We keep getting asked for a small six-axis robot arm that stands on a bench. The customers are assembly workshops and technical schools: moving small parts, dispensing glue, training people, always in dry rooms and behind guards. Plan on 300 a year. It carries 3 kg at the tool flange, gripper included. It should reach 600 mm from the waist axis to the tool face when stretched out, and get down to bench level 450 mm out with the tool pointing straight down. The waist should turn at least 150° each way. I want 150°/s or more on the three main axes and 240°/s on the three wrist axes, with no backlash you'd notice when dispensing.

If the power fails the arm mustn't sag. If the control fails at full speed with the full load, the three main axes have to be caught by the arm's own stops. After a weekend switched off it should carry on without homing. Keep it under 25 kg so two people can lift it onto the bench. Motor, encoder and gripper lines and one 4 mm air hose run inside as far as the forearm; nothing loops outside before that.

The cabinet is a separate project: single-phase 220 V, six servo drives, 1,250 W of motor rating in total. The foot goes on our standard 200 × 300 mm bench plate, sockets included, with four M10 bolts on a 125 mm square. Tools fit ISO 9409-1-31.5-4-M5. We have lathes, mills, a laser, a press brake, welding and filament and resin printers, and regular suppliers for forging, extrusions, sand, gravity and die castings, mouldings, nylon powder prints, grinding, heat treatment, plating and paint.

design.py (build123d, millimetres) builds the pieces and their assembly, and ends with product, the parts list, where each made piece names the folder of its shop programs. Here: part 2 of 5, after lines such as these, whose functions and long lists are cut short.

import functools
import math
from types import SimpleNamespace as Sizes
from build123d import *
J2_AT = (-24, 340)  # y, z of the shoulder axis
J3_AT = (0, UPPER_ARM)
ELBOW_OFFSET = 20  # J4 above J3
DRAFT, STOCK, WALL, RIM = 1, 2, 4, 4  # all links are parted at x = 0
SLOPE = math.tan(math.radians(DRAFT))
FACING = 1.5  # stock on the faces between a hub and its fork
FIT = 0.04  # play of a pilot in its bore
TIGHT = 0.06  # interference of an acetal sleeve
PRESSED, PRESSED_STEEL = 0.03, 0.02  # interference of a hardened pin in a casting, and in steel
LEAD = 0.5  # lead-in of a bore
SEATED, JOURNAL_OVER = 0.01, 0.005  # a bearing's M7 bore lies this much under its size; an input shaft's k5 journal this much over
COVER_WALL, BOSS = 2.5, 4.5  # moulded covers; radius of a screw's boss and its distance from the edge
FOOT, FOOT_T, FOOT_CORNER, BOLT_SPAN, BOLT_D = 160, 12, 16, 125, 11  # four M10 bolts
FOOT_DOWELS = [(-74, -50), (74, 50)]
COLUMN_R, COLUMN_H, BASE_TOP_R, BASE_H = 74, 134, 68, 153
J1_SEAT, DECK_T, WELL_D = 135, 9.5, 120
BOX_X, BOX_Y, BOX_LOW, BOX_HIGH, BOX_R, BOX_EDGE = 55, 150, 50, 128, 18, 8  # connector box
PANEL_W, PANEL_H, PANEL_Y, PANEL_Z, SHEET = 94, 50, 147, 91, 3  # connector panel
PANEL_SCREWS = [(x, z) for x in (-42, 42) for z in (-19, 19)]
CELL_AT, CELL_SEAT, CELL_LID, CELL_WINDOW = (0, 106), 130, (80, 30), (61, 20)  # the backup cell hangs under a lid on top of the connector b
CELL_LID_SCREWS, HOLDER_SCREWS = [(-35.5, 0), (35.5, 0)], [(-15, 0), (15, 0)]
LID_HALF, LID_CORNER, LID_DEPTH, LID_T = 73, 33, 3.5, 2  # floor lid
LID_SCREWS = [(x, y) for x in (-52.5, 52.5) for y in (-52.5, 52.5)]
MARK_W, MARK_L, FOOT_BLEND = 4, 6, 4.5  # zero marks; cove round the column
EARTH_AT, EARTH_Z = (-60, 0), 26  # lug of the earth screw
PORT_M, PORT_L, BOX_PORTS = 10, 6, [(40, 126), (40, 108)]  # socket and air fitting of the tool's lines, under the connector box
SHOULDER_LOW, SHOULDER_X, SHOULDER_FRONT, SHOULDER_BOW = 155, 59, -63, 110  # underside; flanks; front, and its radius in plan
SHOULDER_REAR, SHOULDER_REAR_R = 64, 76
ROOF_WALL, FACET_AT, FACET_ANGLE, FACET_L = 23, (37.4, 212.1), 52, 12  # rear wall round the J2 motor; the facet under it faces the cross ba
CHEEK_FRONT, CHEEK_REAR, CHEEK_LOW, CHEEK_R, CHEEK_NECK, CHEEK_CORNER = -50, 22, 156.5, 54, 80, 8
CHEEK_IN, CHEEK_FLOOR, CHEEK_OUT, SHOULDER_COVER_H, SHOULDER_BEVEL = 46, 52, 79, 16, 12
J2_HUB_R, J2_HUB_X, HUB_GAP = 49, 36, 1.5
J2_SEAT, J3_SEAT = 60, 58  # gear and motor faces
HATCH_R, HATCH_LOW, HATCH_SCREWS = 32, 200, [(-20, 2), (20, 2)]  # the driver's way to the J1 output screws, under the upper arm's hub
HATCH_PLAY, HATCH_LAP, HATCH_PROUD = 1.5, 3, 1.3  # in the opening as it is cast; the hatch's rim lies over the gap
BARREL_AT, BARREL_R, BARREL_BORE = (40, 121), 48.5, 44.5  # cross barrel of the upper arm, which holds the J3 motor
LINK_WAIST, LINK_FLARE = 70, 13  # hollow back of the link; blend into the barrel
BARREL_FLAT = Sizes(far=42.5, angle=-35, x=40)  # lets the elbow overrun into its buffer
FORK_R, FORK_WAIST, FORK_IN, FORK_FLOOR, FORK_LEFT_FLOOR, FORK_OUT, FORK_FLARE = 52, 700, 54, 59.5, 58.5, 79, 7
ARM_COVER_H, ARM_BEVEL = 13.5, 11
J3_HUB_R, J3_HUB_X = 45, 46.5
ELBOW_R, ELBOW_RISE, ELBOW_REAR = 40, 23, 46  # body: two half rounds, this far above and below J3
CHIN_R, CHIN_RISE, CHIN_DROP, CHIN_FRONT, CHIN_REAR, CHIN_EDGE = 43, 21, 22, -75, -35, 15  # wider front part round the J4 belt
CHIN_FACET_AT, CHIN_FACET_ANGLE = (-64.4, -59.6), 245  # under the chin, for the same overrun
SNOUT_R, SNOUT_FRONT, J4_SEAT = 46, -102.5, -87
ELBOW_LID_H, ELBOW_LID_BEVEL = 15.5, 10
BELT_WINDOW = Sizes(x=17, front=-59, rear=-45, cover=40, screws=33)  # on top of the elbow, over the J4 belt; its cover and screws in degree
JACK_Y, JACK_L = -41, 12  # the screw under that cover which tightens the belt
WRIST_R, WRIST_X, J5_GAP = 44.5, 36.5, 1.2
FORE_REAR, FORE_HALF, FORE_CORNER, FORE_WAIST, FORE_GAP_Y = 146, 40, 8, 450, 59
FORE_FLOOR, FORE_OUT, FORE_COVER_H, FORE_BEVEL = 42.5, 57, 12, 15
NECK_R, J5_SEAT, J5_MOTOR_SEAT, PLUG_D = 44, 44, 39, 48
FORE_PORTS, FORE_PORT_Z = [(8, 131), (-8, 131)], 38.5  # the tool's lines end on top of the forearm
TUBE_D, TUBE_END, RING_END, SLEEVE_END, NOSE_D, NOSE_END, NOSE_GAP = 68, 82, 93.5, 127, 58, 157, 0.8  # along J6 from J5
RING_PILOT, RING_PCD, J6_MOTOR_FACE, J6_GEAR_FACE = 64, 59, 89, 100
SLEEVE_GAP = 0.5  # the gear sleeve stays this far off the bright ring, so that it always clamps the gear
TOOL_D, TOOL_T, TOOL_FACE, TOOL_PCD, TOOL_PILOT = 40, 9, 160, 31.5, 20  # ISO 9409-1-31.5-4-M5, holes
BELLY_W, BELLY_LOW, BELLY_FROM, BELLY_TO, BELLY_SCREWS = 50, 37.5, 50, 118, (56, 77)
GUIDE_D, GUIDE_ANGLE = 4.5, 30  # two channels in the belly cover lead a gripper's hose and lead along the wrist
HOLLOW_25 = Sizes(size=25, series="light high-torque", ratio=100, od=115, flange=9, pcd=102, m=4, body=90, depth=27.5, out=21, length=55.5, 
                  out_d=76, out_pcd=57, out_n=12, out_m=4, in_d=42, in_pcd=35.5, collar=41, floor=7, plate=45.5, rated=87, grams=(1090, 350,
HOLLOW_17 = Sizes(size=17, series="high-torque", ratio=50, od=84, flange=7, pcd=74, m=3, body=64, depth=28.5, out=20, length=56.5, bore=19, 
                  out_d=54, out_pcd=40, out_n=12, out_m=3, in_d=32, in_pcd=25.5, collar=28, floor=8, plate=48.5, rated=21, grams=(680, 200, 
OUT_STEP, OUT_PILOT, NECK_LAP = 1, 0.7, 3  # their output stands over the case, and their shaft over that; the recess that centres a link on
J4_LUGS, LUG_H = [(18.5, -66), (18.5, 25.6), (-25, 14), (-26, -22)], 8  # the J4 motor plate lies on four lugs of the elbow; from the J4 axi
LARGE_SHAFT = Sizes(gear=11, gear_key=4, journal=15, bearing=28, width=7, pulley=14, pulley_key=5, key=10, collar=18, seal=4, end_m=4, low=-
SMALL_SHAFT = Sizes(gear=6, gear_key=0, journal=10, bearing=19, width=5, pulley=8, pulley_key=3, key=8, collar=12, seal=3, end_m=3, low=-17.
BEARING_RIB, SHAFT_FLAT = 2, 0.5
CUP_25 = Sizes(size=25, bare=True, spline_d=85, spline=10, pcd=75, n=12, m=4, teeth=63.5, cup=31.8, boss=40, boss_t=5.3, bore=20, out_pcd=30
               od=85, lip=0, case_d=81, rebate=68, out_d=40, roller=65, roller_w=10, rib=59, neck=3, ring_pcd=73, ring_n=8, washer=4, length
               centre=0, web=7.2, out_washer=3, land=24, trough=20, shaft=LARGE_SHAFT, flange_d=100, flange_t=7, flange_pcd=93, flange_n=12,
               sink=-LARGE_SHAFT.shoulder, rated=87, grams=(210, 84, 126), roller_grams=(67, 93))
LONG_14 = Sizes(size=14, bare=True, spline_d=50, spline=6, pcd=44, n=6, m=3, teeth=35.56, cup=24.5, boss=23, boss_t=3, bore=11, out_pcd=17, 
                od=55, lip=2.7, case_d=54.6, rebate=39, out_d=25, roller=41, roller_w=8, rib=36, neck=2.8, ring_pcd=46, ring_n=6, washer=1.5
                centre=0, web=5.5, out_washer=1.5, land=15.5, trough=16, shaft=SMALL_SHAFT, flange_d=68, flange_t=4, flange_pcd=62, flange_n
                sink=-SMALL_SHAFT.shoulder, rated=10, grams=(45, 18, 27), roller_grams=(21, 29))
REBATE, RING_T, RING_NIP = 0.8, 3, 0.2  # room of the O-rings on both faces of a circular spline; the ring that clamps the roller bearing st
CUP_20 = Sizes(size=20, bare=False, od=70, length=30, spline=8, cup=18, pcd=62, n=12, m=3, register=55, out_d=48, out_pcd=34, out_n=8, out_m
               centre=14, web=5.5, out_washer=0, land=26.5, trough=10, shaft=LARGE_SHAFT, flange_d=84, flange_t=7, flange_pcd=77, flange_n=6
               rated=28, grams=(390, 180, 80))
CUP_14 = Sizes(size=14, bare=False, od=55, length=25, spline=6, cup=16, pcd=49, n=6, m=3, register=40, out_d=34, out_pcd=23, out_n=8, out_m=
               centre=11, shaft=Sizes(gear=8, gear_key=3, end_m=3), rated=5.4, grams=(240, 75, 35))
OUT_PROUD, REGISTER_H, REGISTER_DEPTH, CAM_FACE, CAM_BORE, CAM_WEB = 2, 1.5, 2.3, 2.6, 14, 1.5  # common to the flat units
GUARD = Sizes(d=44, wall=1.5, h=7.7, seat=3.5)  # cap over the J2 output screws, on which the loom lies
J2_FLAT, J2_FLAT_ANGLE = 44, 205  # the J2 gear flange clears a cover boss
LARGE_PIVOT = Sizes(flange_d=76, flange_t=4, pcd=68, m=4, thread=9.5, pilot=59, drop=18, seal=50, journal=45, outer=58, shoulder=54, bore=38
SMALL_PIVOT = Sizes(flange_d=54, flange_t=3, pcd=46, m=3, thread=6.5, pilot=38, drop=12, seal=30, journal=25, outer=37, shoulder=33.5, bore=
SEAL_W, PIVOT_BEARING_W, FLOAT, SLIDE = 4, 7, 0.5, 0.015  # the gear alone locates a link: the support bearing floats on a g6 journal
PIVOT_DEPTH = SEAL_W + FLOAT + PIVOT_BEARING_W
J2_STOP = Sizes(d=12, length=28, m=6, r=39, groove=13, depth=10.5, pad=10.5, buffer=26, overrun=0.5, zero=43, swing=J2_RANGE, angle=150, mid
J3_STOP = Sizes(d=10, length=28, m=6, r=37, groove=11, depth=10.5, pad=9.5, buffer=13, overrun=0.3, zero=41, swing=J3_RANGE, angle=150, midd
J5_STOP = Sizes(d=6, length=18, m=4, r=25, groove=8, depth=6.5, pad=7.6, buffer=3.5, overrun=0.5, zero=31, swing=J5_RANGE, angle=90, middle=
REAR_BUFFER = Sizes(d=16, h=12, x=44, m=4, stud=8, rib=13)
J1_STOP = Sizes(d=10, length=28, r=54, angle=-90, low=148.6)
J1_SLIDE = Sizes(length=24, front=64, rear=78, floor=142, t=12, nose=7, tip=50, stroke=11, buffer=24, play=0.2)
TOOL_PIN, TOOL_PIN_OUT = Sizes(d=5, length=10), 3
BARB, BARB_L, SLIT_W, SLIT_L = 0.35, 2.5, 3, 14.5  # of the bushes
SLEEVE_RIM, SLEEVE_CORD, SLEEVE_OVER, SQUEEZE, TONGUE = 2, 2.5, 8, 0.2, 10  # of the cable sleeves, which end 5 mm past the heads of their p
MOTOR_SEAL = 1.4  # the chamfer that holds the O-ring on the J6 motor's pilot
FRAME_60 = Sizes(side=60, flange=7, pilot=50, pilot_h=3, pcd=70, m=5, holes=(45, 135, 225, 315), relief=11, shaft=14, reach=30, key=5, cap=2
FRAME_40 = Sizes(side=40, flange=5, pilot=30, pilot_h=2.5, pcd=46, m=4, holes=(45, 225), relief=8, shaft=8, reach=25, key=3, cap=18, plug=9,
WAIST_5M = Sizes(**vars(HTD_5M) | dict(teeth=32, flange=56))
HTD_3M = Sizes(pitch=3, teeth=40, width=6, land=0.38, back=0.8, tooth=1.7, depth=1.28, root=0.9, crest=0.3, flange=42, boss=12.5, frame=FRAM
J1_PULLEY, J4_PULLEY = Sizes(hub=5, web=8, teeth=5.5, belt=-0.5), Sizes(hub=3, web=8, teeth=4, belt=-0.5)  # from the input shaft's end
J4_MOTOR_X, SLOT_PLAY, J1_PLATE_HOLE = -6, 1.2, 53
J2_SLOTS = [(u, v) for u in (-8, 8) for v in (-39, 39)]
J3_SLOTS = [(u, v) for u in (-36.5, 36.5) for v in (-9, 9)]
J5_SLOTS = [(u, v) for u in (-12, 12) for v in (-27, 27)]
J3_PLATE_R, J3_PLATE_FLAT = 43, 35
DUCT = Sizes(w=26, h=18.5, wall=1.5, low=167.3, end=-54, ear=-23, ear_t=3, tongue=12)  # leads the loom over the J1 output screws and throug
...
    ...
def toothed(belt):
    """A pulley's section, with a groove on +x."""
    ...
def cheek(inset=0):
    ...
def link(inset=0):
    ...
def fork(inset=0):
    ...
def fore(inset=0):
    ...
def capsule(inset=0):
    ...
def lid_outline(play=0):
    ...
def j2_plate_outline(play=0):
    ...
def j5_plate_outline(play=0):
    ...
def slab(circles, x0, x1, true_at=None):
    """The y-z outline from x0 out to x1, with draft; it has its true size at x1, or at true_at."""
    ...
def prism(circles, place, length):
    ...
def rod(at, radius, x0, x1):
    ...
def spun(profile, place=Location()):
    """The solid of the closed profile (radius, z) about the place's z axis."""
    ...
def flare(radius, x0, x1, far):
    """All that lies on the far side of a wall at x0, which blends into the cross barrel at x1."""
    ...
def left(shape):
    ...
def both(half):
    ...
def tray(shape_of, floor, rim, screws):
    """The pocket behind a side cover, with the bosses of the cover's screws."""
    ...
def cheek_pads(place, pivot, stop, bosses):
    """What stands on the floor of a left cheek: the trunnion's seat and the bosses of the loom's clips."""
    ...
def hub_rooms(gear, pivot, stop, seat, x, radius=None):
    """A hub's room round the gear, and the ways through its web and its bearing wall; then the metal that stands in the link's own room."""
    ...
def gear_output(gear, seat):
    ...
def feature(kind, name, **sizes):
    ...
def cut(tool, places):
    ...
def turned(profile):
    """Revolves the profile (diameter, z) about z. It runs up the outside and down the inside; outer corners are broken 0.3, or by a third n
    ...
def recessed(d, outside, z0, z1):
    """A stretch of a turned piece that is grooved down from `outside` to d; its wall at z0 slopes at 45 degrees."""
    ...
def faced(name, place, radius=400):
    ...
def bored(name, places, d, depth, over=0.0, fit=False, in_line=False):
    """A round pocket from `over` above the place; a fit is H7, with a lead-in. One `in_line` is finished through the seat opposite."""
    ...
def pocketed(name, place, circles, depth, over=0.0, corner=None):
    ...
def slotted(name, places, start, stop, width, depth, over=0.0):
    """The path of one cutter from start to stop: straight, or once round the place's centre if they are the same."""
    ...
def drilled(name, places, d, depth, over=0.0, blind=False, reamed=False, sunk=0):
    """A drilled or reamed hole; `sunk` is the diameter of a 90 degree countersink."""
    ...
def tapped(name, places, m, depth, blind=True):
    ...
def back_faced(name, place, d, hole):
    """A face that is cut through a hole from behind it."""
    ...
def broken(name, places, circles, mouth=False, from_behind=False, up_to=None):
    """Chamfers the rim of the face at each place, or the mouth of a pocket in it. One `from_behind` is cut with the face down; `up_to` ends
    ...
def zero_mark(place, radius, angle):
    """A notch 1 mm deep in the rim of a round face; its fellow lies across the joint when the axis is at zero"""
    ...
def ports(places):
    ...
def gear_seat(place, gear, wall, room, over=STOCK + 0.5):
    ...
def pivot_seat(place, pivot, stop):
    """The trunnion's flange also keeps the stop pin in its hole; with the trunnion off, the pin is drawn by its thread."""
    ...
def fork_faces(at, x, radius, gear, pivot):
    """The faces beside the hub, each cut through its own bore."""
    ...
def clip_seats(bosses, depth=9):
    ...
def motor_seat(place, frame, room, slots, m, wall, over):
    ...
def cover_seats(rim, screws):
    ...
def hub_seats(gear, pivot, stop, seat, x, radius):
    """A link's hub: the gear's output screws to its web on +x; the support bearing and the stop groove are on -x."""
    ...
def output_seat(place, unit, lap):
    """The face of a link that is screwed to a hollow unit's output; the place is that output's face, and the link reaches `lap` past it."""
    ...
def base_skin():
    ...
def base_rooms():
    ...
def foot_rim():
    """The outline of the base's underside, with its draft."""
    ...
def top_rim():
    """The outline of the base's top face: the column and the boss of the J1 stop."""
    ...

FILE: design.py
@functools.cache
def make_base():
    under, top, slide = level(0, out=-1), level(BASE_H), J1_SLIDE
    far, way = slide.length / 2 + slide.buffer, slide.length / 2 + slide.stroke
    bolts, stop_pocket, recess = ring(BOLT_SPAN * math.sqrt(2), 4, 45), oblong(-far, far, slide.front, slide.rear, 3.2), centred(PANEL_W + 1, PANEL_H + 1, 5.5)
    with BuildPart() as base:
        add(base_skin() - base_rooms())
        faced("underside", under)
        pocketed("lid recess", level(0) * Rot(0, 180, 0), lid_outline(0.5), LID_DEPTH)
        tapped("lid screws", spots(under, LID_SCREWS, -LID_DEPTH), 3, 5)
        drilled("dowel holes", spots(under, FOOT_DOWELS), 6, 7, blind=True, reamed=True)
        drilled("bolt holes", spots(under, bolts), BOLT_D, FOOT_T + 1)
        bored("earth face", [level(EARTH_Z, EARTH_AT, -1)], 16, 0, over=STOCK)  # masked when the base is painted
        tapped("earth screw", [level(EARTH_Z, EARTH_AT, -1)], 4, 12, blind=False)
        ports(BOX_PORT_SEATS)
        faced("top", top)
        bored("flange well", [top], WELL_D, BASE_H - J1_SEAT)
        bored("gear seat", [level(J1_SEAT)], HOLLOW_25.body, DECK_T + STOCK + 0.5, fit=True)
        tapped("gear screws", spots(level(J1_SEAT), ring(HOLLOW_25.pcd, 12)), HOLLOW_25.m, DECK_T, blind=False)
        back_faced("post face", level(J1_SEAT - DECK_T, out=-1), HOLLOW_25.pcd + 12, HOLLOW_25.body)
        tapped("motor posts", spots(level(J1_SEAT), J1_POST_SEATS), 4, DECK_T, blind=False)
        pocketed("stop pocket", top, stop_pocket, BASE_H - slide.floor)
        pocketed("way of the stop's nose", top, oblong(-way, way, slide.tip, slide.rear - 4, 3.2), BASE_H - J1_STOP.low + slide.play)
        pocketed("cell lid face", CELL_LID_SEAT, centred(CELL_LID[0] + 8, CELL_LID[1] + 8, 6.2), 0, over=STOCK + 0.5)
        pocketed("cell window", CELL_LID_SEAT, centred(*CELL_WINDOW, 4.2), CELL_SEAT - BOX_HIGH + WALL + 0.5)
        tapped("cell lid screws", spots(CELL_LID_SEAT, CELL_LID_SCREWS), 3, CELL_SEAT - BOX_HIGH + WALL, blind=False)
        slotted("zero mark", [top], (0, -BASE_TOP_R - 1), (0, -COLUMN_R - 2), MARK_W, 9)
        pocketed("panel recess", PANEL, recess, 0, over=BOX_Y - PANEL_Y + 1.5)
        tapped("panel screws", spots(PANEL, PANEL_SCREWS), 3, 8, blind=False)
        broken("rim of the foot", [level(0) * Rot(0, 180, 0)], foot_rim())
        broken("bolt holes", spots(level(FOOT_T - (BOLT_SPAN / 2 - FOOT / 4) * SLOPE), bolts), [(0, 0, BOLT_D / 2)], mouth=True, from_behind=True)
        broken("rim of the top", [top], top_rim())
        broken("stop pocket", [top], stop_pocket, mouth=True)
        broken("panel recess", [up(PANEL, BOX_Y - PANEL_Y)], recess, mouth=True)
    return base.part


def shoulder_body(inset, x):
    front = Solid.make_cylinder(SHOULDER_BOW - inset, 200, Plane((0, SHOULDER_FRONT + SHOULDER_BOW, 120)))
    rear = Solid.make_cylinder(SHOULDER_REAR_R - inset, 200, Plane((0, SHOULDER_REAR - SHOULDER_REAR_R, 120)))
    roof = [(y, z, r - inset) for y, z, r in corners(SHOULDER_ROOF)]
    body = (slab(roof, 0, x, CHEEK_IN) & front & rear).solid()
    brow = [e for e in body.edges() if e.center().Y < CHEEK_FRONT + 5 and e.bounding_box().min.Z > 230 and e.bounding_box().size.X > 40]
    return body.fillet(8 - inset, brow)


@functools.cache
def shoulder_skin():
    hub = slab([(*J2_AT, J2_HUB_R)], J2_HUB_X + HUB_GAP - FACING, CHEEK_IN + 1)
    return both(shoulder_body(0, SHOULDER_X) + slab(cheek(), CHEEK_IN, CHEEK_OUT + STOCK, CHEEK_OUT) + hub)


@functools.cache
def shoulder_rooms():
    y, z = J2_MOTOR_AT
    low, pad = SHOULDER_LOW + WALL + 1, J2_SEAT + STOCK
    heads, top = (HOLLOW_25.out_pcd + HEAD_D[HOLLOW_25.out_m]) / 2, J1_OUT + HOLLOW_25.floor
    floor = spun([(0, 140), (90, 140), (90, low), (50, low), (40, top - 0.5), (heads + 2, top - 0.5), (heads - 0.5, top + STOCK), (0, top + STOCK)])
    bosses = [Solid.make_cylinder(J1_STOP.d - 1, J1_STOP.length + 1, Plane((*pin_at(J1_STOP), SHOULDER_LOW - 2))),
              *(prism([(0, 0, 5.5), (way * 13, 0, 6)], up(seat, -1), 1 - REAR_BUFFER.rib) for way, seat in zip((-1, 1), REAR_BUFFER_SEATS))]
    behind_cheeks = shoulder_body(WALL, SHOULDER_X - WALL) & Solid.make_box(60, 60, 120, Plane((0, CHEEK_REAR + 1, 120)))
    room = both(shoulder_body(WALL, CHEEK_IN) + behind_cheeks) - floor - bosses
    pocket = tray(cheek, CHEEK_FLOOR, CHEEK_OUT, SHOULDER_COVER_SCREWS)
    gear_side = pocket - [rod(J2_AT, CHEEK_R - 2, CHEEK_IN, pad), slab(oblong(y - 24, y + 24, z - 50, z + 48, 3), CHEEK_IN, pad)]
    cable_side = left(pocket) - cheek_pads(J2_PIVOT, LARGE_PIVOT, J2_STOP, [SHOULDER_BOSS])
    ways = [prism(oblong(y - 28.5, y + 28.5, z - 30, z + 30, 5), side(CHEEK_IN - 2), 20), prism(oblong(y - 30.8, y + 30.8, z - 36, z + 34, 8), side(-CHEEK_FLOOR - 1, out=1), CHEEK_FLOOR + 1 - CHEEK_IN),
            rod(J2_AT, CUP_25.od / 2 - STOCK, J2_HUB_X + HUB_GAP - FACING, pad + 1), rod(J2_AT, LARGE_PIVOT.pilot / 2 - STOCK, J2_PIVOT_X - STOCK, FACING - J2_HUB_X - HUB_GAP),
            Solid.make_cylinder(HOLLOW_25.collar / 2 - STOCK, 22, Plane((0, 0, SHOULDER_LOW - 4)))]
    return room + gear_side + cable_side + ways


def hatchway(play=0):
    r = HATCH_R - play
    return prism(corners([(-r, -r, 18 - play), (r, -r, 18 - play), (r, r, 6 - play), (-r, r, 6 - play)]), Pos(0, 0, HATCH_LOW), 92)


def duct_section(grown=0.0):
    """The inside of the loom duct."""
    return centred(DUCT.w + 2 * grown, DUCT.h + 2 * grown, 4 + grown)


def duct_ear(grown=0.0):
    return [(DUCT.ear, 0, 5 + grown), (-DUCT.w / 2 + 5, 0, 6 + grown)]


def shoulder_rim():
    """The outline of the shoulder's underside: its bowed front and rear, between the flanks."""
    x, front, rear = SHOULDER_X - 1, (0, SHOULDER_FRONT + SHOULDER_BOW, SHOULDER_BOW), (0, SHOULDER_REAR - SHOULDER_REAR_R, SHOULDER_REAR_R)
    near, far = (y + way * math.sqrt((r - 1) ** 2 - x ** 2) for way, (_, y, r) in ((-1, front), (1, rear)))
    return [front, (x, near, 1), (x, far, 1), rear, (-x, far, 1), (-x, near, 1)]


@functools.cache
def make_shoulder():
    under = level(SHOULDER_LOW, out=-1)
    with BuildPart() as shoulder:
        add(shoulder_skin() - shoulder_rooms() - hatchway())
        faced("underside", under)
        output_seat(level(J1_OUT, out=-1), HOLLOW_25, J1_OUT - SHOULDER_LOW)
        drilled("stop pin", [level(SHOULDER_LOW, pin_at(J1_STOP), -1)], J1_STOP.d - PRESSED, J1_STOP.low + J1_STOP.length - SHOULDER_LOW, blind=True, reamed=True)
        slotted("zero mark", [under], (0, -SHOULDER_FRONT), (0, 4 - SHOULDER_FRONT), MARK_W, MARK_L)
        tapped("hatch screws", HATCH_SEATS, 3, WALL + 0.5, blind=False)
        tapped("buffer studs", REAR_BUFFER_SEATS, REAR_BUFFER.m, REAR_BUFFER.rib, blind=False)
        cover_seats(CHEEK_OUT, SHOULDER_COVER_SCREWS)
        pivot_seat(J2_PIVOT, LARGE_PIVOT, J2_STOP)
        clip_seats([SHOULDER_BOSS])
        pocketed("duct face", DUCT_SEAT, duct_ear(1), 0, over=STOCK + 0.5)
        pocketed("duct window", DUCT_SEAT, duct_section(DUCT.wall + 0.3), WALL + 3, over=STOCK + 0.5)
        tapped("duct screw", [DUCT_SEAT * Pos(DUCT.ear, 0)], 4, WALL + 1.5, blind=False)
        gear_seat(J2_GEAR, CUP_25, J2_SEAT - J2_HUB_X, flatted(CUP_25.flange_d / 2 + 0.4, J2_FLAT + 0.5, 0), CHEEK_OUT - J2_SEAT)
        fork_faces(J2_AT, J2_HUB_X, J2_HUB_R, CUP_25, LARGE_PIVOT)
        motor_seat(J2_PLATE, FRAME_60, j2_plate_outline(2), J2_SLOTS, 4, J2_SEAT - CHEEK_IN + 2, STOCK + 0.5)
        broken("rim of the underside", [level(SHOULDER_LOW) * Rot(0, 180, 0)], shoulder_rim())
    return shoulder.part


def barrel_flat(inset=0):
    """What the flat takes off the cross barrel."""
    x, angle = BARREL_FLAT.x + inset, FORK_ANGLE + BARREL_FLAT.angle
    return prism(oblong(-x, x, BARREL_FLAT.far - inset, BARREL_R + 20, 6 + inset), Location((0, *BARREL_AT), (angle, 0, 0)) * Pos(0, 0, -40), 80)


@functools.cache
def upper_arm_skin():
    stem = slab(link(), 0, J2_HUB_X + LINK_FLARE + 1, FORK_OUT) & flare(BARREL_R - 0.5, J2_HUB_X, J2_HUB_X + LINK_FLARE, -1)
    prong = slab(fork(), FORK_IN - FORK_FLARE - 1, FORK_OUT + STOCK, FORK_OUT) & flare(BARREL_R, FORK_IN, FORK_IN - FORK_FLARE, 99)
    barrel = slab([(*BARREL_AT, BARREL_R)], 0, FORK_IN + 2, FORK_OUT)
    stock = rod((0, 0), J2_HUB_R, J2_HUB_X - 1, J2_HUB_X + FACING)
    return both(stem + stock + barrel + prong + slab([(*J3_AT, J3_HUB_R)], J3_HUB_X + HUB_GAP - FACING, FORK_IN + 1)) - barrel_flat()

@functools.cache
def upper_arm_rooms():
    hub_ways, hub_metal = hub_rooms(CUP_25, LARGE_PIVOT, J2_STOP, J2_SEAT, J2_HUB_X)
    inner, web, r = J2_HUB_X - WALL, gear_output(CUP_25, J2_SEAT) - CUP_25.web, GUARD.d / 2
    hub_metal.append(spun([(r - 5, web), (r - FACING, web - GUARD.seat), (r + WALL, web - GUARD.seat), (r + WALL + 2, web)], side(0, out=1)))
    hub_metal += [rod(polar(J2_HUB_R, angle), WALL, -J2_HUB_X, J2_HUB_X) for angle in (28, 146)]  # they blunt the core's edges, where the walls leave the hub
    stem = both(slab(link(WALL), 0, inner + LINK_FLARE + 1, FORK_OUT) & flare(BARREL_BORE - 1, inner, inner + LINK_FLARE, -1)) - hub_metal
    pocket = tray(fork, FORK_FLOOR, FORK_OUT, ARM_COVER_SCREWS)
    cable_side = left(tray(fork, FORK_LEFT_FLOOR, FORK_OUT, ARM_COVER_SCREWS)) - cheek_pads(J3_PIVOT, LARGE_PIVOT, J3_STOP, [ARM_BOSS])
    ways = [rod(BARREL_AT, BARREL_BORE, -FORK_FLOOR + 5, J3_SEAT - 10), rod(BARREL_AT, BARREL_BORE - 3.5, -FORK_FLOOR - 1, 0), rod(LOOM_TURN, 9.8, -FORK_FLOOR - 1, 0),
            prism(oblong(-28.5, 28.5, -30, 30, 5), J3_PLATE * Pos(0, 0, -12), 15),
            rod(J3_AT, CUP_20.od / 2 - STOCK, J3_HUB_X + HUB_GAP - FACING, FORK_FLOOR + 1), rod(J3_AT, LARGE_PIVOT.pilot / 2 - STOCK, J3_PIVOT_X - STOCK, FACING - J3_HUB_X - HUB_GAP)]
    return stem + pocket + cable_side + ways + hub_ways - barrel_flat(WALL)


@functools.cache
def make_upper_arm():
    over = FORK_FLOOR - J3_SEAT + 0.5
    with BuildPart() as arm:
        add(upper_arm_skin() - upper_arm_rooms())
        cover_seats(FORK_OUT, ARM_COVER_SCREWS)
        slotted("runner flat", [side(30)], (-22, -J2_HUB_R - 8.8), (22, -J2_HUB_R - 8.8), 16, 64, over=4)  # where the runner is cut off
        hub_seats(CUP_25, LARGE_PIVOT, J2_STOP, J2_SEAT, J2_HUB_X, J2_HUB_R)
        pivot_seat(J3_PIVOT, LARGE_PIVOT, J3_STOP)
        clip_seats([ARM_BOSS])
        gear_seat(J3_GEAR, CUP_20, J3_SEAT - J3_HUB_X, [(0, 0, CUP_20.flange_d / 2 + 0.4)])
        fork_faces(J3_AT, J3_HUB_X, J3_HUB_R, CUP_20, LARGE_PIVOT)
        motor_seat(J3_PLATE, FRAME_60, flatted(J3_PLATE_R + 0.5, J3_PLATE_FLAT, -90), J3_SLOTS, 4, 10.5, over)
    return arm.part


def chin_facet(inset=0):
    return both(slab(behind(CHIN_FACET_AT, CHIN_FACET_ANGLE, inset), 0, 55, 0))


@functools.cache
def elbow_skin():
    chin = prism([(0, -CHIN_DROP, CHIN_R), (0, CHIN_RISE, CHIN_R)], end(CHIN_REAR + 2), CHIN_REAR - CHIN_FRONT + 4)
    chin = (chin & both(slab(oblong(CHIN_FRONT, CHIN_REAR, -99, 99, 2), 0, 50, CHIN_R))).solid()
    rims = [e for e in chin.edges() if e.bounding_box().size.Y < 2 and e.bounding_box().size.X + e.bounding_box().size.Z > 1 and not (e.bounding_box().size.X < 0.1 and abs(e.center().X) < 1)]
    chin = chin.fillet(CHIN_EDGE, [e for e in rims if e.center().Y < CHIN_FRONT + 5]).solid()
    chin = chin.fillet(7, [e for e in chin.edges() if e.bounding_box().min.Y > CHIN_REAR - 2 and not (e.bounding_box().size.X < 0.1 and abs(e.center().X) < 1)])
    body = prism(capsule(), end(ELBOW_REAR + 4), ELBOW_REAR + 4 - CHIN_REAR + 10)
    snout = spun([(0, -CHIN_FRONT - 22), (CHIN_R - 5, -CHIN_FRONT - 22), (SNOUT_R, -CHIN_FRONT - 4), (SNOUT_R, 4 - SNOUT_FRONT), (0, 4 - SNOUT_FRONT)], end(0, (0, ELBOW_OFFSET)))
    ends = both(slab(oblong(SNOUT_FRONT - STOCK + 0.5, ELBOW_REAR + STOCK - 0.5, -99, 99, 2), 0, 50))
    return ((((body + snout) & ends) + chin) & chin_facet()) + both(slab([(0, 0, J3_HUB_R)], 0, J3_HUB_X + FACING, J3_HUB_X))


@functools.cache
def elbow_rooms():
    hub_ways, hub_metal = hub_rooms(CUP_20, LARGE_PIVOT, J3_STOP, J3_SEAT, J3_HUB_X)
    front, bore, well = CHIN_FRONT + WALL, HOLLOW_17.body / 2 - STOCK, HOLLOW_17.od / 2 - 1.5
    body = prism(capsule(WALL), end(ELBOW_REAR + 4), ELBOW_REAR - front)
    chin = prism([(0, -CHIN_DROP, CHIN_R - WALL), (0, CHIN_RISE, CHIN_R - WALL)], end(CHIN_REAR - 6), CHIN_REAR - CHIN_FRONT - 17)
    bosses = [prism([(*at, BOSS)], end(ELBOW_REAR + 5), 18) for at in ELBOW_LID_SCREWS]
    for seat in J4_LUG_SEATS:  # each reaches in from the side wall
        x, _, z = seat.position
        bosses += [prism([(x, z, BOSS), (math.copysign(CHIN_R, x), z, 6)], end(J4_PLATE_Y - 1.2), LUG_H - 1.2), prism([(0, 0, 4)], up(seat, FACING), -4)]
    bosses.append(prism([(0, JACK_Y, BOSS)], Pos(0, 0, ELBOW_OFFSET + J4_PLATE_TOP + 4.5), 10))
    snout = spun([(0, -front - 6), (bore + 5, -front - 6), (bore + 5, -J4_SEAT - 10), (bore, -J4_SEAT - 10), (bore, STOCK - J4_SEAT), (well, STOCK - J4_SEAT), (well, 4 - SNOUT_FRONT), (0, 4 - SNOUT_FRONT)],
                 end(0, (0, ELBOW_OFFSET)))
    return ((body + chin) & chin_facet(WALL)) - hub_metal - bosses + snout + hub_ways


@functools.cache
def make_elbow():
    front, seat, top = end(SNOUT_FRONT, (0, ELBOW_OFFSET)), end(J4_SEAT, (0, ELBOW_OFFSET)), level(CHIN_RISE + CHIN_R)
    with BuildPart() as elbow:
        add(elbow_skin() - elbow_rooms())
        faced("lid face", end(ELBOW_REAR, out=1))
        tapped("lid screws", [end(ELBOW_REAR, at, 1) for at in ELBOW_LID_SCREWS], 3, 7)
        bored("lug faces", J4_LUG_SEATS, 10, 0, over=STOCK)
        tapped("motor plate screws", J4_LUG_SEATS, 3, LUG_H, blind=False)
        pocketed("belt window", top, oblong(-BELT_WINDOW.x, BELT_WINDOW.x, BELT_WINDOW.front, BELT_WINDOW.rear, 4.2), 2 * WALL + 1)
        tapped("jack screw", [top * Pos(0, JACK_Y)], 4, 9.5, blind=False)
        tapped("belt cover screws", BELT_COVER_SEATS, 3, WALL + 0.3, blind=False)
        faced("snout face", front)
        bored("flange well", [front], HOLLOW_17.od + 1, J4_SEAT - SNOUT_FRONT)
        bored("gear seat", [seat], HOLLOW_17.body, 10.5, fit=True)
        tapped("gear screws", spots(seat, ring(HOLLOW_17.pcd, 12)), HOLLOW_17.m, 6)
        zero_mark(front, SNOUT_R, 90)
        hub_seats(CUP_20, LARGE_PIVOT, J3_STOP, J3_SEAT, J3_HUB_X, J3_HUB_R)
    return elbow.part


def forearm_gap():
    half = WRIST_X + J5_GAP - FACING
    return Solid.make_box(2 * half, FORE_GAP_Y + 60, 120, Plane((-half, -60, -60)))


@functools.cache
def forearm_skin():
    face = J4_OUT + NECK_LAP
    neck = spun([(0, FORE_REAR - 14), (FORE_HALF - 4, FORE_REAR - 14), (NECK_R, FORE_REAR + 4), (NECK_R, face + 4), (0, face + 4)], end(0, out=1))
    neck &= both(slab(oblong(0, face + STOCK - 0.5, -60, 60, 2), 0, 50))
    gap = forearm_gap()
    return both(slab(fore(), 0, FORE_OUT + STOCK, FORE_OUT)) - gap.fillet(4, gap.faces().sort_by(Axis.Y)[-1].edges().filter_by(Axis.Z)) + neck


@functools.cache
def forearm_rooms():
    floor, inner = J4_OUT - HOLLOW_17.floor, J5_MOTOR_SEAT - 7
    behind_gap = Solid.make_box(120, 100, 120, Plane((-60, FORE_GAP_Y + WALL, -60)))
    body = (slab(fore(WALL), 0, inner, FORE_OUT) + left(slab(fore(WALL + 0.5), 0, WRIST_X, FORE_OUT))) & behind_gap
    neck = spun([(0, FORE_REAR - 14), (FORE_HALF - 10, FORE_REAR - 14), (NECK_R - 7, FORE_REAR + 4), (NECK_R - 7, floor - 1), (NECK_R - 10, floor + 2), (27, floor + 2), (24, floor - STOCK),
                 (HOLLOW_17.collar / 2 - STOCK, floor - STOCK), (HOLLOW_17.collar / 2 - STOCK, J4_OUT + NECK_LAP + 4), (0, J4_OUT + NECK_LAP + 4)], end(0, out=1))
    port_pad = prism([(*at, 8) for at in FORE_PORTS], Pos(0, 0, FORE_PORT_Z - PORT_L), PORT_L)
    pocket = tray(fore, FORE_FLOOR, FORE_OUT, FORE_COVER_SCREWS)
    ways = [prism(oblong(-18.5, 18.5, -20, 20, 5), J5_PLATE * Pos(0, 0, -9), 14), prism(oblong(FORE_GAP_Y + 10, FORE_REAR - 9, -29, 29, 6), side(-FORE_FLOOR - 1, out=1), 9),
            rod((0, 0), LONG_14.od / 2 - STOCK, WRIST_X + J5_GAP - FACING, J5_SEAT + 3), rod((0, 0), SMALL_PIVOT.pilot / 2 - STOCK, J5_PIVOT_X - STOCK, FACING - WRIST_X - J5_GAP),
            Solid.make_cylinder(PLUG_D / 2, WALL + 2, Plane(end(FORE_GAP_Y, out=1)))]  # the driver's way to the J4 output screws
    gear_side = pocket - slab([(0, 0, LONG_14.flange_d / 2)], FORE_FLOOR - 1, J5_SEAT + STOCK - 0.5)
    return (body + neck - port_pad) + gear_side + (left(pocket) - cheek_pads(J5_PIVOT, SMALL_PIVOT, J5_STOP, WRIST_BOSSES)) + ways


@functools.cache
def make_forearm():
    with BuildPart() as forearm:
        add(forearm_skin() - forearm_rooms())
        faced("neck face", end(J4_OUT + NECK_LAP, out=1))
        output_seat(end(J4_OUT, out=1), HOLLOW_17, NECK_LAP)
        zero_mark(end(J4_OUT + NECK_LAP, out=1), NECK_R, -90)
        for x in (WRIST_X + J5_GAP - 10, 10 - WRIST_X - J5_GAP):
            slotted("fork face", [end(-WRIST_R - 1.5)], (x, -WRIST_R - 14), (x, WRIST_R + 14), 20, 2 * WRIST_R + 4)
        ports(FORE_PORT_SEATS)
        cover_seats(FORE_OUT, FORE_COVER_SCREWS)
        pivot_seat(J5_PIVOT, SMALL_PIVOT, J5_STOP)
        clip_seats(WRIST_BOSSES, 6)
        gear_seat(J5_GEAR, LONG_14, J5_SEAT - WRIST_X, [(0, 0, LONG_14.flange_d / 2 + 0.5)])
        motor_seat(J5_PLATE, FRAME_40, j5_plate_outline(1.5), J5_SLOTS, 3, 7.5, FORE_FLOOR - J5_MOTOR_SEAT + 0.5)
        broken("rim of the neck", [end(J4_OUT + NECK_LAP, out=1)], [(0, 0, NECK_R)])
        for way in (1, -1):
            broken("rim of the fork face", [side(way * (WRIST_X + J5_GAP), out=-way)], fore((WRIST_X + J5_GAP - FORE_OUT) * SLOPE), from_behind=True, up_to=WRIST_R - 2)
    return forearm.part


@functools.cache
def wrist_skin():
    tube = Solid.make_cylinder(TUBE_D / 2, TUBE_END + 4, Plane(end(0))) & both(slab(oblong(-TUBE_END - STOCK + 0.5, 0, -50, 50, 2), 0, 40))
    return both(slab([(0, 0, WRIST_R)], 0, WRIST_X + FACING, WRIST_X)) + tube


@functools.cache
def wrist_rooms():
    hub_ways, hub_metal = hub_rooms(LONG_14, SMALL_PIVOT, J5_STOP, J5_SEAT, WRIST_X, WRIST_R - WALL)
    half = FRAME_40.side / 2 + 2.5
    tube = prism(flatted(TUBE_D / 2 - WALL, half, -90), end(-WRIST_R), TUBE_END - WRIST_R - 13)
    return rod((0, 0), WRIST_R - WALL, WALL + 0.5 - WRIST_X, 10) - hub_metal + hub_ways + prism(oblong(-half, half, -half, half, 7), end(-30), TUBE_END - 26) + tube


@functools.cache
def make_wrist_housing():
    mouth, belly = end(-TUBE_END), level(-TUBE_D / 2, out=-1)
    with BuildPart() as wrist:
        add(wrist_skin() - wrist_rooms())
        faced("tube face", mouth)
        bored("ring seat", [mouth], RING_PILOT, 2.2, fit=True)
        tapped("ring screws", spots(mouth, RING_SCREWS, -2.2), 3, 7)
        hub_seats(LONG_14, SMALL_PIVOT, J5_STOP, J5_SEAT, WRIST_X, WRIST_R)
        drilled("way of the wrist post", [side(gear_output(LONG_14, J5_SEAT), out=1)], 8, LONG_14.web + FACING)
        tapped("belly cover screws", spots(belly, [(0, y) for y in BELLY_SCREWS]), 3, 6)
        for way in (1, -1):
            broken("rim of the barrel", [side(way * WRIST_X)], [(0, 0, WRIST_R)])
    return wrist.part


# ---------------------------------------------------------------- covers; each lies on x = 0
def dish(shape_of, rows, blend):
    """A solid through the outline at each row (x, inset), with its edges blended."""
    body = Solid.make_loft([(Plane.YZ.offset(x) * outline(shape_of(inset))).outer_wire() for x, inset in rows], ruled=True)
    return body.fillet(blend, [e for e in body.edges() if e.bounding_box().size.X < 0.1 and e.center().X > 0.1])


def cover_parts(shape_of, height, bevel, skirt, blend, screws):
    """The outside, the room within, and the recesses of the screw heads."""
    lean, w = math.atan2(bevel, height - skirt), COVER_WALL
    step = w * math.tan(lean / 2)
    outside = dish(shape_of, [(0, 0), (skirt, 2 * skirt * SLOPE), (height, bevel)], blend)
    room = dish(shape_of, [(-1, w - 2 * SLOPE), (skirt - step, w + 2 * (skirt - step) * SLOPE), (height - w, bevel + w * math.tan(math.pi / 4 - lean / 2))], max(blend - w, 1))
    bosses = [spun([(0, -2), (BOSS + 0.6, -2), (BOSS + 1, height), (0, height)], side(0, at)) for at in screws]
    return outside, room - bosses, [spun([(0, w), (3, w), (3.3, height + 1), (0, height + 1)], side(0, at)) for at in screws]


def cover(parts, screws):
    outside, room, recesses = parts
    with BuildPart() as lid:
        add(outside)
        add([room, *recesses], mode=Mode.SUBTRACT)
        add([rod(at, CLEARANCE[3] / 2, 0, COVER_WALL) for at in screws], mode=Mode.SUBTRACT)
    return lid.part


SHOULDER_COVER = cheek, SHOULDER_COVER_H, SHOULDER_BEVEL, 4, 3.5, SHOULDER_COVER_SCREWS
ARM_COVER = fork, ARM_COVER_H, ARM_BEVEL, 3.5, 5, ARM_COVER_SCREWS
FORE_COVER = fore, FORE_COVER_H, FORE_BEVEL, 2.5, 1.5, FORE_COVER_SCREWS
ELBOW_LID = capsule, ELBOW_LID_H, ELBOW_LID_BEVEL, 4, 5, ELBOW_LID_SCREWS


@functools.cache
def make_shoulder_belt_cover():
    return cover(cover_parts(*SHOULDER_COVER), SHOULDER_COVER_SCREWS)


@functools.cache
def make_shoulder_cable_cover():
    return mirror(make_shoulder_belt_cover(), Plane.YZ)


@functools.cache
def make_arm_cover():
    return cover(cover_parts(*ARM_COVER), ARM_COVER_SCREWS)


@functools.cache
def make_forearm_cover():
    return cover(cover_parts(*FORE_COVER), FORE_COVER_SCREWS)


@functools.cache
def make_elbow_lid():
    return cover(cover_parts(*ELBOW_LID), ELBOW_LID_SCREWS)


@functools.cache
def make_shoulder_hatch():
    """A piece of roof that hangs loosely in the hatchway and laps over its edge, with a strap on the facet"""
    def layer(outer, inner):
        return both(shoulder_body(outer, CHEEK_IN)) - both(shoulder_body(inner, CHEEK_IN))

    x, u = HATCH_SCREWS[1]
    strap = prism(oblong(-x - 6, x + 6, -10, 5, 4), Location((0, *along(FACET_AT, FACET_ANGLE, u, 0)), (FACET_ANGLE - 90, 0, 0)) * Pos(0, 0, -2), 7)
    with BuildPart() as hatch:
        add(layer(-0.3, COVER_WALL) & hatchway(HATCH_PLAY))
        add(layer(-HATCH_PROUD, -0.02) & (hatchway(-HATCH_LAP) - hatchway(HATCH_PLAY + HATCH_LAP)))
        add(layer(-COVER_WALL, -0.02) & strap)
        with Locations([up(seat, COVER_WALL) for seat in HATCH_SEATS]):
            CounterSinkHole(CLEARANCE[3] / 2, SUNK_D[3] / 2, 5, 90)
    return hatch.part


@functools.cache
def make_elbow_belt_cover():
    """Lies on the round top of the elbow, over the belt window and the jack screw"""
    with BuildPart() as lid:
        with BuildSketch(Plane(end(BELT_WINDOW.front - 3, (0, CHIN_RISE)) * Rot(0, 0, 90))):
            add(outline(arc_band(CHIN_R + COVER_WALL / 2, COVER_WALL, BELT_WINDOW.cover)))
        extrude(amount=JACK_Y + 3 - BELT_WINDOW.front + 3, dir=(0, 1, 0))
        with Locations([up(seat, COVER_WALL) for seat in BELT_COVER_SEATS]):
            CounterSinkHole(CLEARANCE[3] / 2, SUNK_D[3] / 2, 5, 90)
    return lid.part


@functools.cache
def make_loom_duct():
    """Takes the loom from the J1 sleeve, over the output screws and under the J2 motor, into the left cheek, where it is tied to the tongue"""
    def elbow(grown):
        bend = Solid.make_cylinder(DUCT.w / 2 + grown, DUCT.h + 2 * grown, Plane((0, 0, LOOM_Z - DUCT.h / 2 - grown)))
        bend = bend.fillet(4 + grown, bend.edges().filter_by(GeomType.CIRCLE)) & Solid.make_box(30, 60, 60, Plane((0, -30, LOOM_Z - 30)))
        return bend + prism(duct_section(grown), side(DUCT.end, (0, LOOM_Z)), DUCT.end)

    neck = DUCT.end - SPOOL_GROOVE
    with BuildPart() as duct:
        add(elbow(DUCT.wall))
        add(prism(duct_ear(), DUCT_SEAT, DUCT.ear_t))
        add(elbow(0), mode=Mode.SUBTRACT)
        add(prism([(0, 0, DUCT.w / 2 - 1), (-10, 0, DUCT.w / 2 - 2)], Pos(0, 0, DUCT.low), DUCT.wall + 4), mode=Mode.SUBTRACT)
        with BuildSketch(Plane.XY.offset(DUCT.low)):
            with Locations((DUCT.end, 0)):
                Rectangle(SPOOL_GROOVE + 1, DUCT.tongue, align=(Align.MAX, Align.CENTER))
            with Locations((neck - 1, 0)):
                RectangleRounded(2, DUCT.tongue + 4, 0.8)
        extrude(amount=DUCT.wall)
        with Locations(DUCT_SEAT * Pos(DUCT.ear, 0, DUCT.ear_t)):
            Hole(CLEARANCE[4] / 2, DUCT.ear_t)
    return duct.part


def tie_spool(spool):
    """Screwed to the end of a post; a tie in its groove can go neither way"""
    top = spool.length - SPOOL_RIM
    with BuildPart() as reel:
        Cylinder(spool.rim / 2, spool.length, align=LOW)
        with BuildSketch(Plane.XY.offset(top)):
            Circle(spool.rim)
            Circle(spool.core / 2, mode=Mode.SUBTRACT)
        extrude(amount=-SPOOL_GROOVE, mode=Mode.SUBTRACT)
        Cylinder(CLEARANCE[spool.m] / 2, spool.length, align=LOW, mode=Mode.SUBTRACT)
    return reel.part


@functools.cache
def make_elbow_spool():
    return tie_spool(ELBOW_SPOOL)


@functools.cache
def make_wrist_spool():
    return tie_spool(WRIST_SPOOL)


@functools.cache
def make_belly_cover():
    with BuildPart() as belly:
        extrude(end(-BELLY_FROM) * outline(oblong(-BELLY_W / 2, BELLY_W / 2, -BELLY_LOW, -10, 8)), amount=BELLY_TO - BELLY_FROM, dir=(0, -1, 0))
        chamfer(belly.faces().sort_by(Axis.Y)[-1].edges(), 2.5)
        with Locations(end(0)):
            Cylinder(TUBE_D / 2, 2 * BELLY_TO, mode=Mode.SUBTRACT)
        with Locations(spots(end(0), [polar((TUBE_D + GUIDE_D) / 2 - 0.5, way * GUIDE_ANGLE - 90) for way in (-1, 1)])):
            Cylinder(GUIDE_D / 2, 2 * BELLY_TO, mode=Mode.SUBTRACT)
        with Locations((0, 0, -24.5)):  # blunt edges
            Box(2 * BELLY_W, 3 * BELLY_TO, 20, align=LOW, mode=Mode.SUBTRACT)
        with Locations([level(-BELLY_LOW, (0, -y), -1) for y in BELLY_SCREWS]):
            CounterSinkHole(CLEARANCE[3] / 2, SUNK_D[3] / 2, 5, 90)
    return belly.part


# ---------------------------------------------------------------- turned pieces, about z
def bearing_top(shaft):
    return shaft.first + 2 * shaft.width + BEARING_RIB


def spline_seat(gear, z, way):
    """Where a case (way 1) or a flange (way -1) lies on a bare circular spline, from its rim inward: a lip that centres a spline smaller than the seat, then the O-ring's rebate."""
    lip = [(gear.spline_d, z + way * gear.lip), (gear.spline_d, z)] if gear.lip else []
    return [*lip, (gear.rebate, z), (gear.rebate, z - way * REBATE)]

def gear_flange(gear):
    """Holds a cup gear in its cheek and carries the input shaft on two ball bearings, behind a lip seal that keeps the grease in the gear"""
    shaft, low, t = gear.shaft, -gear.sink, gear.flange_t
    rib, top, boss, seat = shaft.first + shaft.width, bearing_top(shaft), shaft.bearing + 8, shaft.bearing - SEATED
    if gear.bare:
        face = [(seat, low + REBATE, LEAD), *reversed(spline_seat(gear, low, -1)), (gear.od - FIT, low - gear.lip, LEAD)]
    else:
        face = [(seat, low - REGISTER_H, LEAD), (gear.register - FIT, low - REGISTER_H), (gear.register - FIT, low), (gear.od - FIT, low, LEAD)]
    with BuildPart() as flange:
        turned([*face, (gear.od - FIT, 0), (gear.flange_d, 0, LEAD), (gear.flange_d, t), (boss, t), (boss, top), (seat, top, LEAD), (seat, rib + BEARING_RIB),
                (shaft.bearing - 3, rib + BEARING_RIB), (shaft.bearing - 3, rib), (seat, rib)])
        drilled("flange screws", spots(level(t), flange_screws(gear)), CLEARANCE[gear.flange_m], t)
        drilled("flange dowel", [level(t, (-gear.flange_pcd / 2, 0))], gear.flange_pin.d, t, reamed=True)
        if gear.bare:
            drilled("gear screws", spots(level(t), ring(gear.pcd, gear.n)), CLEARANCE[gear.m], t + gear.sink)
        else:
            tapped("gear screws", spots(level(t), ring(gear.pcd, gear.n)), gear.m, t + gear.sink, blind=False)
        if gear is CUP_25:
            pocketed("flat", level(0, out=-1), oblong(J2_FLAT, J2_FLAT + 14, -32, 32, 6.5), t + 0.5)
    return flange.part


@functools.cache
def make_j2_gear_flange():
    return gear_flange(CUP_25)


@functools.cache
def make_j3_gear_flange():
    return gear_flange(CUP_20)


@functools.cache
def make_j5_gear_flange():
    return gear_flange(LONG_14)


def roller_top(gear):
    return -gear.cup - gear.neck


def shim_t(gear):
    return round(gear.length - REGISTER_H + roller_top(gear) - gear.roller_w, 2)


def ring_screws(gear):
    return ring(gear.ring_pcd, gear.ring_n, 180 / gear.ring_n)


def gear_case(gear):
    """Stands round the cup, from the circular spline to the roller bearing; the spline's input face is z = 0"""
    top, rib, seat = -gear.spline, roller_top(gear), gear.roller - SEATED
    low, room, pilot = rib - gear.roller_w + RING_NIP, round(gear.teeth + 1.2, 1), top - 8
    outside = [(gear.case_d, top + gear.lip)] if gear.lip else [(gear.case_d, pilot), (gear.od - FIT, pilot, LEAD), (gear.od - FIT, top)]
    with BuildPart() as case:
        turned([(seat, low, LEAD), (gear.case_d, low), *outside, *spline_seat(gear, top, 1), (room, top - REBATE, 0), (room, -gear.cup - 1), (gear.rib, -gear.cup - 1, 0), (gear.rib, rib), (seat, rib)])
        tapped("gear screws", spots(level(top), ring(gear.pcd, gear.n)), gear.m, 2 * gear.m + 2)
        tapped("ring screws", spots(level(low, out=-1), ring_screws(gear)), 3, 6)
    return case.part


def gear_hub(gear):
    """The output: the cup is screwed to its top and the link to its foot, in the same threads; between them it carries the roller bearing"""
    low, top, rib, shoulder, spigot = -gear.length, -gear.cup, roller_top(gear), gear.out_d + 4.5, gear.bore - FIT / 2
    foot = level(low, out=-1)
    with BuildPart() as hub:
        turned([(0, low), (gear.out_d, low), (gear.out_d, rib), (shoulder, rib), (shoulder, top - 1), (gear.boss, top - 1), (gear.boss, top), (spigot, top), (spigot, top + gear.boss_t - 0.5),
                (0, top + gear.boss_t - 0.5)])
        tapped("cup and output screws", spots(foot, output_screws(gear)), gear.out_m, top - low, blind=False)
        drilled("output dowel", [foot * Pos(gear.pin.r, 0)], gear.pin.d - PRESSED_STEEL, gear.pin.length / 2, blind=True, reamed=True)
        if gear is LONG_14:
            tapped("wrist post", [foot], WRIST_SPOOL.m, POST_STUD + 1)
    return hub.part


@functools.cache
def make_j2_gear_case():
    return gear_case(CUP_25)


@functools.cache
def make_j5_gear_case():
    return gear_case(LONG_14)


@functools.cache
def make_j2_gear_output():
    return gear_hub(CUP_25)


@functools.cache
def make_j5_gear_output():
    return gear_hub(LONG_14)


@functools.cache
def make_hub_guard():
    """Pressed into the upper arm's web, over the heads of the J2 output screws; it is hooked out by its hole"""
    inside, roof = GUARD.d - 2 * GUARD.wall, GUARD.h - GUARD.wall
    with BuildPart() as guard:
        turned([(inside, 0), (GUARD.d + TIGHT, 0, LEAD), (GUARD.d + TIGHT, GUARD.h, 1.2), (14, GUARD.h, 0.8), (14, roof), (inside, roof)])
    return guard.part


def key_places(shaft):
    """Where the keys of the pulley and of the wave generator lie on an input shaft: floor of the keyseat, with x along the shaft."""
    seats = ((shaft.pulley, shaft.pulley_key, shaft.key, (bearing_top(shaft) + shaft.end) / 2), (shaft.gear, shaft.gear_key, 8, (shaft.low + shaft.shoulder) / 2))
    return [(Plane((d / 2 - KEYSEAT[w], 0, z), x_dir=(0, 0, 1), z_dir=(1, 0, 0)).location, w, length) for d, w, length, z in seats if w]


def input_shaft(shaft):
    low, top, journal = shaft.low, bearing_top(shaft), shaft.journal + JOURNAL_OVER
    with BuildPart() as pin:
        turned([(0, low), (shaft.gear, low, LEAD if shaft.gear_key else 0.3), (shaft.gear, shaft.shoulder), (shaft.collar, shaft.shoulder), (shaft.collar, shaft.first), (journal, shaft.first),
                (journal, top - 0.7), (shaft.pulley, top - 0.2), (shaft.pulley, shaft.end, LEAD), (0, shaft.end)])
        tapped("end screw", [level(low, out=-1)], shaft.end_m, 2 * shaft.end_m - 0.3 if shaft.end_m > 3 else 5.5)
        for place, w, length in key_places(shaft):
            slotted("keyseat", [place], ((w - length) / 2, 0), ((length - w) / 2, 0), w, 0, over=KEYSEAT[w])
        if not shaft.gear_key:
            slotted("flat for the set screw", [Plane((shaft.gear / 2 - SHAFT_FLAT, 0, low + 1.5), x_dir=(0, 0, 1), z_dir=(1, 0, 0)).location], (0, -4), (0, 4), 4, 0, over=SHAFT_FLAT)
    return pin.part


@functools.cache
def make_large_input_shaft():
    return input_shaft(LARGE_SHAFT)


@functools.cache
def make_small_input_shaft():
    return input_shaft(SMALL_SHAFT)


def trunnion(pivot):
    """The hollow support shaft opposite a gear; the loom runs through it, and the J6 lines sweep over the small one's sunk screws"""
    land, tip, pilot = -pivot.drop - SEAL_W, -pivot.drop - PIVOT_DEPTH, 1.5 - pivot.drop
    wide, journal = pivot.pilot - 6, pivot.journal - SLIDE
    with BuildPart() as shaft:
        turned([(pivot.bore, tip), (journal, tip, LEAD), (journal, land), (pivot.seal, land, LEAD), (pivot.seal, pilot), (pivot.pilot - FIT, pilot, LEAD), (pivot.pilot - FIT, 0),
                (pivot.flange_d, 0), (pivot.flange_d, pivot.flange_t), (wide, pivot.flange_t), (wide, pilot + 3), (pivot.bore, pilot + 3, LEAD)])
        drilled("flange screws", spots(level(pivot.flange_t), ring(pivot.pcd, 6, 30)), CLEARANCE[pivot.m], pivot.flange_t, sunk=pivot.sunk * SUNK_D[pivot.m])
    return shaft.part


@functools.cache
def make_large_trunnion():
    return trunnion(LARGE_PIVOT)


@functools.cache
def make_small_trunnion():
    return trunnion(SMALL_PIVOT)


def pivot_bush(pivot):
    """Snaps through its trunnion on slit fingers, whose barbs slope both ways, so that it also pulls out"""
    catch, seat, barb = -pivot.drop - PIVOT_DEPTH - 0.2, 4.5 - pivot.drop, pivot.bore + 2 * BARB
    tip = catch - BARB_L
    with BuildPart() as bush:
        turned([(pivot.bush, tip), (pivot.bore - 1, tip, 0), (barb, catch - 0.7), (barb, seat), (pivot.bore + 7, seat), (pivot.bore + 7, seat + 2.5), (pivot.bush, seat + 2.5, 1.5)])
        recessed(pivot.bore - 2 * FIT, barb, catch, seat)
        slotted("slits", [level(tip, out=-1) * Rot(0, 0, 360 * k / pivot.slits) for k in range(pivot.slits)], (barb / 2 + SLIT_W, 0), (pivot.bush / 2 - SLIT_W, 0), SLIT_W, SLIT_L)
    return bush.part


@functools.cache
def make_large_bush():
    return pivot_bush(LARGE_PIVOT)


@functools.cache
def make_small_bush():
    return pivot_bush(SMALL_PIVOT)


def cable_sleeve(unit, pulley, tongue=0):
    """Keeps the loom off the spinning bore of a hollow unit. An O-ring on the unit's output face, z = 0, holds its rim against the link"""
    tube, tip, low, rim, collar = unit.bore - 1, -unit.length - pulley.web - SLEEVE_OVER, SLEEVE_CORD * (1 - SQUEEZE), unit.collar + 3.6, unit.collar + TIGHT
    top = unit.floor if tongue else unit.floor + unit.out_m  # J1's mouth rises with the screw heads to the duct
    mouth = [(tube, top), (tube, top + tongue), (tube - 3, top + tongue, LEAD)] if tongue else [(tube + 5, top), (tube - 3, top - 5)]
    with BuildPart() as sleeve:
        turned([(tube - 3, tip, LEAD), (tube, tip), (tube, low), (rim, low), (rim, low + SLEEVE_RIM), (collar, low + SLEEVE_RIM), (collar, top, LEAD), *mouth])
        if tongue:  # half a tube, to which the loom is tied
            pocketed("tongue", level(top + tongue), oblong(0, tube, -tube, tube, 3.2), tongue - 1)
    return sleeve.part


@functools.cache
def make_j1_cable_sleeve():
    return cable_sleeve(HOLLOW_25, J1_PULLEY)


@functools.cache
def make_j4_cable_sleeve():
    return cable_sleeve(HOLLOW_17, J4_PULLEY, TONGUE)


def hollow_pulley(unit, belt, pulley):
    """Screwed to a hollow unit's input end, which lies on z = 0"""
    r, boss = tip_radius(belt), unit.in_pcd + 6
    with BuildPart() as wheel:
        turned([(unit.bore + 0.5, -pulley.web), (boss, -pulley.web), (boss, -pulley.teeth), (2 * r, -pulley.teeth), (2 * r, pulley.hub), (unit.in_d, pulley.hub), (unit.in_d, 0), (unit.bore + 0.5, 0)])
        drilled("hub screws", spots(level(-pulley.web, out=-1), ring(unit.in_pcd, 6)), CLEARANCE[3], pulley.web)
        feature("teeth", "tooth grooves", places=[level(pulley.hub)], circles=toothed(belt), corner=belt.root, depth=pulley.hub + pulley.teeth + 0.2)
        cut(Solid.extrude(outline([(0, 0, r + 1)]) - outline(toothed(belt)), (0, 0, -pulley.hub - pulley.teeth - 0.2)), [level(pulley.hub)])
    return wheel.part


@functools.cache
def make_j1_gear_pulley():
    return hollow_pulley(HOLLOW_25, WAIST_5M, J1_PULLEY)


@functools.cache
def make_j4_gear_pulley():
    return hollow_pulley(HOLLOW_17, HTD_3M, J4_PULLEY)


@functools.cache
def make_wrist_ring():
    """The bright ring: adapter between the J6 motor and its gear."""
    rear, gear, frame, half = TUBE_END - 2, CUP_14, FRAME_40, FRAME_40.side / 2 + 0.5
    face, front = level(J6_MOTOR_FACE, out=-1), J6_GEAR_FACE + REGISTER_H
    with BuildPart() as adapter:
        turned([(frame.side, rear), (RING_PILOT - FIT, rear), (RING_PILOT - FIT, TUBE_END), (TUBE_D, TUBE_END), (TUBE_D, RING_END), (gear.od - 0.2, RING_END), (gear.od - 0.2, J6_GEAR_FACE, LEAD),
                (gear.register - FIT, J6_GEAR_FACE), (gear.register - FIT, front), (gear.register - 5, front), (gear.register - 5, J6_GEAR_FACE - 1), (16, J6_GEAR_FACE - 1), (16, J6_MOTOR_FACE + 3),
                (frame.pilot, J6_MOTOR_FACE + 3), (frame.pilot, J6_MOTOR_FACE, MOTOR_SEAL), (frame.side, J6_MOTOR_FACE)])
        tapped("gear screws", spots(level(J6_GEAR_FACE), ring(gear.pcd, gear.n)), gear.m, 8.8)
        seats = spots(level(RING_END - 3.5), RING_SCREWS)
        bored("screw head recesses", seats, 6, 0, over=J6_GEAR_FACE - RING_END + 3.5)
        drilled("ring screws", seats, CLEARANCE[3], RING_END - 3.5 - rear)
        pocketed("motor pocket", face, oblong(-half, half, -half, half, 3.2), 0, over=J6_MOTOR_FACE - rear)
        tapped("motor screws", [level(J6_MOTOR_FACE, polar(frame.pcd / 2, a + 90), -1) for a in frame.holes], frame.m, 8.2)
    return adapter.part


@functools.cache
def make_gear_sleeve():
    lip, bore = J6_GEAR_FACE + CUP_14.length - OUT_PROUD, CUP_14.out_d + 5.5
    with BuildPart() as sleeve:
        turned([(CUP_14.od, RING_END + SLEEVE_GAP, LEAD), (TUBE_D, RING_END + SLEEVE_GAP), (TUBE_D, SLEEVE_END, 0.8), (bore, SLEEVE_END), (bore, lip), (CUP_14.od, lip)])
        drilled("gear screws", spots(level(SLEEVE_END), ring(CUP_14.pcd, CUP_14.n)), CLEARANCE[3], SLEEVE_END - lip, sunk=SUNK_D[3])
        zero_mark(level(SLEEVE_END), TUBE_D / 2, -90)
    return sleeve.part


@functools.cache
def make_nose():
    out, seat, hub = J6_GEAR_FACE + CUP_14.length, TOOL_FACE - TOOL_T, CUP_14.out_d + 4
    with BuildPart() as nose:
        turned([(CUP_14.out_d, out - REGISTER_H), (hub, out - REGISTER_H), (hub, SLEEVE_END + NOSE_GAP), (NOSE_D, SLEEVE_END + NOSE_GAP, 0.5), (NOSE_D, NOSE_END, 1), (TOOL_D + FIT, NOSE_END, LEAD),
                (TOOL_D + FIT, seat), (14, seat), (14, out), (CUP_14.out_d, out)])
        heads = spots(level(out + 15), output_screws(CUP_14))
        bored("screw head recesses", heads, 6, 0, over=seat - out - 15)
        drilled("output screws", heads, CLEARANCE[3], 15)
        tapped("flange screws", spots(level(seat), TOOL_SCREWS), 3, 7.5)
        drilled("flange pin", spots(level(seat), [TOOL_PIN_AT]), TOOL_PIN.d - PRESSED, TOOL_PIN.length - TOOL_PIN_OUT, blind=True, reamed=True)
        zero_mark(level(SLEEVE_END + NOSE_GAP, out=-1), NOSE_D / 2, 90)
    return nose.part


@functools.cache
def make_tool_flange():
    """ISO 9409-1-31.5-4-M5."""
    low, face = TOOL_FACE - TOOL_T, level(TOOL_FACE)
    with BuildPart() as flange:
        turned([(TOOL_D, low, LEAD), (TOOL_D, TOOL_FACE, LEAD), (TOOL_PILOT, TOOL_FACE, LEAD), (TOOL_PILOT, TOOL_FACE - 6), (10, TOOL_FACE - 6), (10, low)])
        tapped("tool screws", spots(face, ring(TOOL_PCD, 4, 45)), 5, TOOL_T, blind=False)
        drilled("tool pin", spots(face, [TOOL_PIN_AT]), TOOL_PIN.d, TOOL_T, reamed=True)
        bored("screw head recesses", spots(face, TOOL_SCREWS, -3.5), 6, 0, over=3.5)
        drilled("flange screws", spots(face, TOOL_SCREWS, -3.5), CLEARANCE[3], TOOL_T - 3.5)
    return flange.part


# ---------------------------------------------------------------- plates, from z = 0 up
def plate(circles, thickness, holes=(), slots=(), slot_m=4, windows=()):
    """Cut by laser: the outline, holes (point, diameter), slots along y for tightening a belt, and windows."""
    with BuildSketch() as blank:
        add(outline(circles))
        for at, d in holes:
            with Locations(at):
                Circle(d / 2, mode=Mode.SUBTRACT)
        for at in slots:
            with Locations(at):
                SlotCenterToCenter(2 * SLOT_PLAY, SLOT_W[slot_m], rotation=90, mode=Mode.SUBTRACT)
        for window in windows:
            add(outline(window), mode=Mode.SUBTRACT)
    feature("blank", "outline", face=blank.sketch.face(), thickness=thickness)
    extrude(blank.sketch, amount=thickness)


def motor_plate(circles, frame, slots, slot_m, at=(0, 0), holes=(), carries=(), recess=0):
    """Aluminium, which leads off the motor's heat. `carries`: the M4 threads of what else is screwed to it; `recess`: the room of a pulley's flange."""
    with BuildPart() as mount:
        plate(circles, frame.plate, [(at, frame.pilot + 0.3), *holes], slots, slot_m)
        if recess:
            bored("pulley room", [level(frame.plate, at)], recess, 1.5)
        tapped("motor screws", spots(level(frame.plate), [polar(frame.pcd / 2, a, at) for a in frame.holes]), frame.m, frame.plate, blind=False)
        if carries:
            tapped("loom fixings", spots(level(frame.plate), carries), 4, frame.plate, blind=False)
    return mount.part


def symmetric(right):
    return corners(right + [(-x, y, r) for x, y, r in reversed(right)])
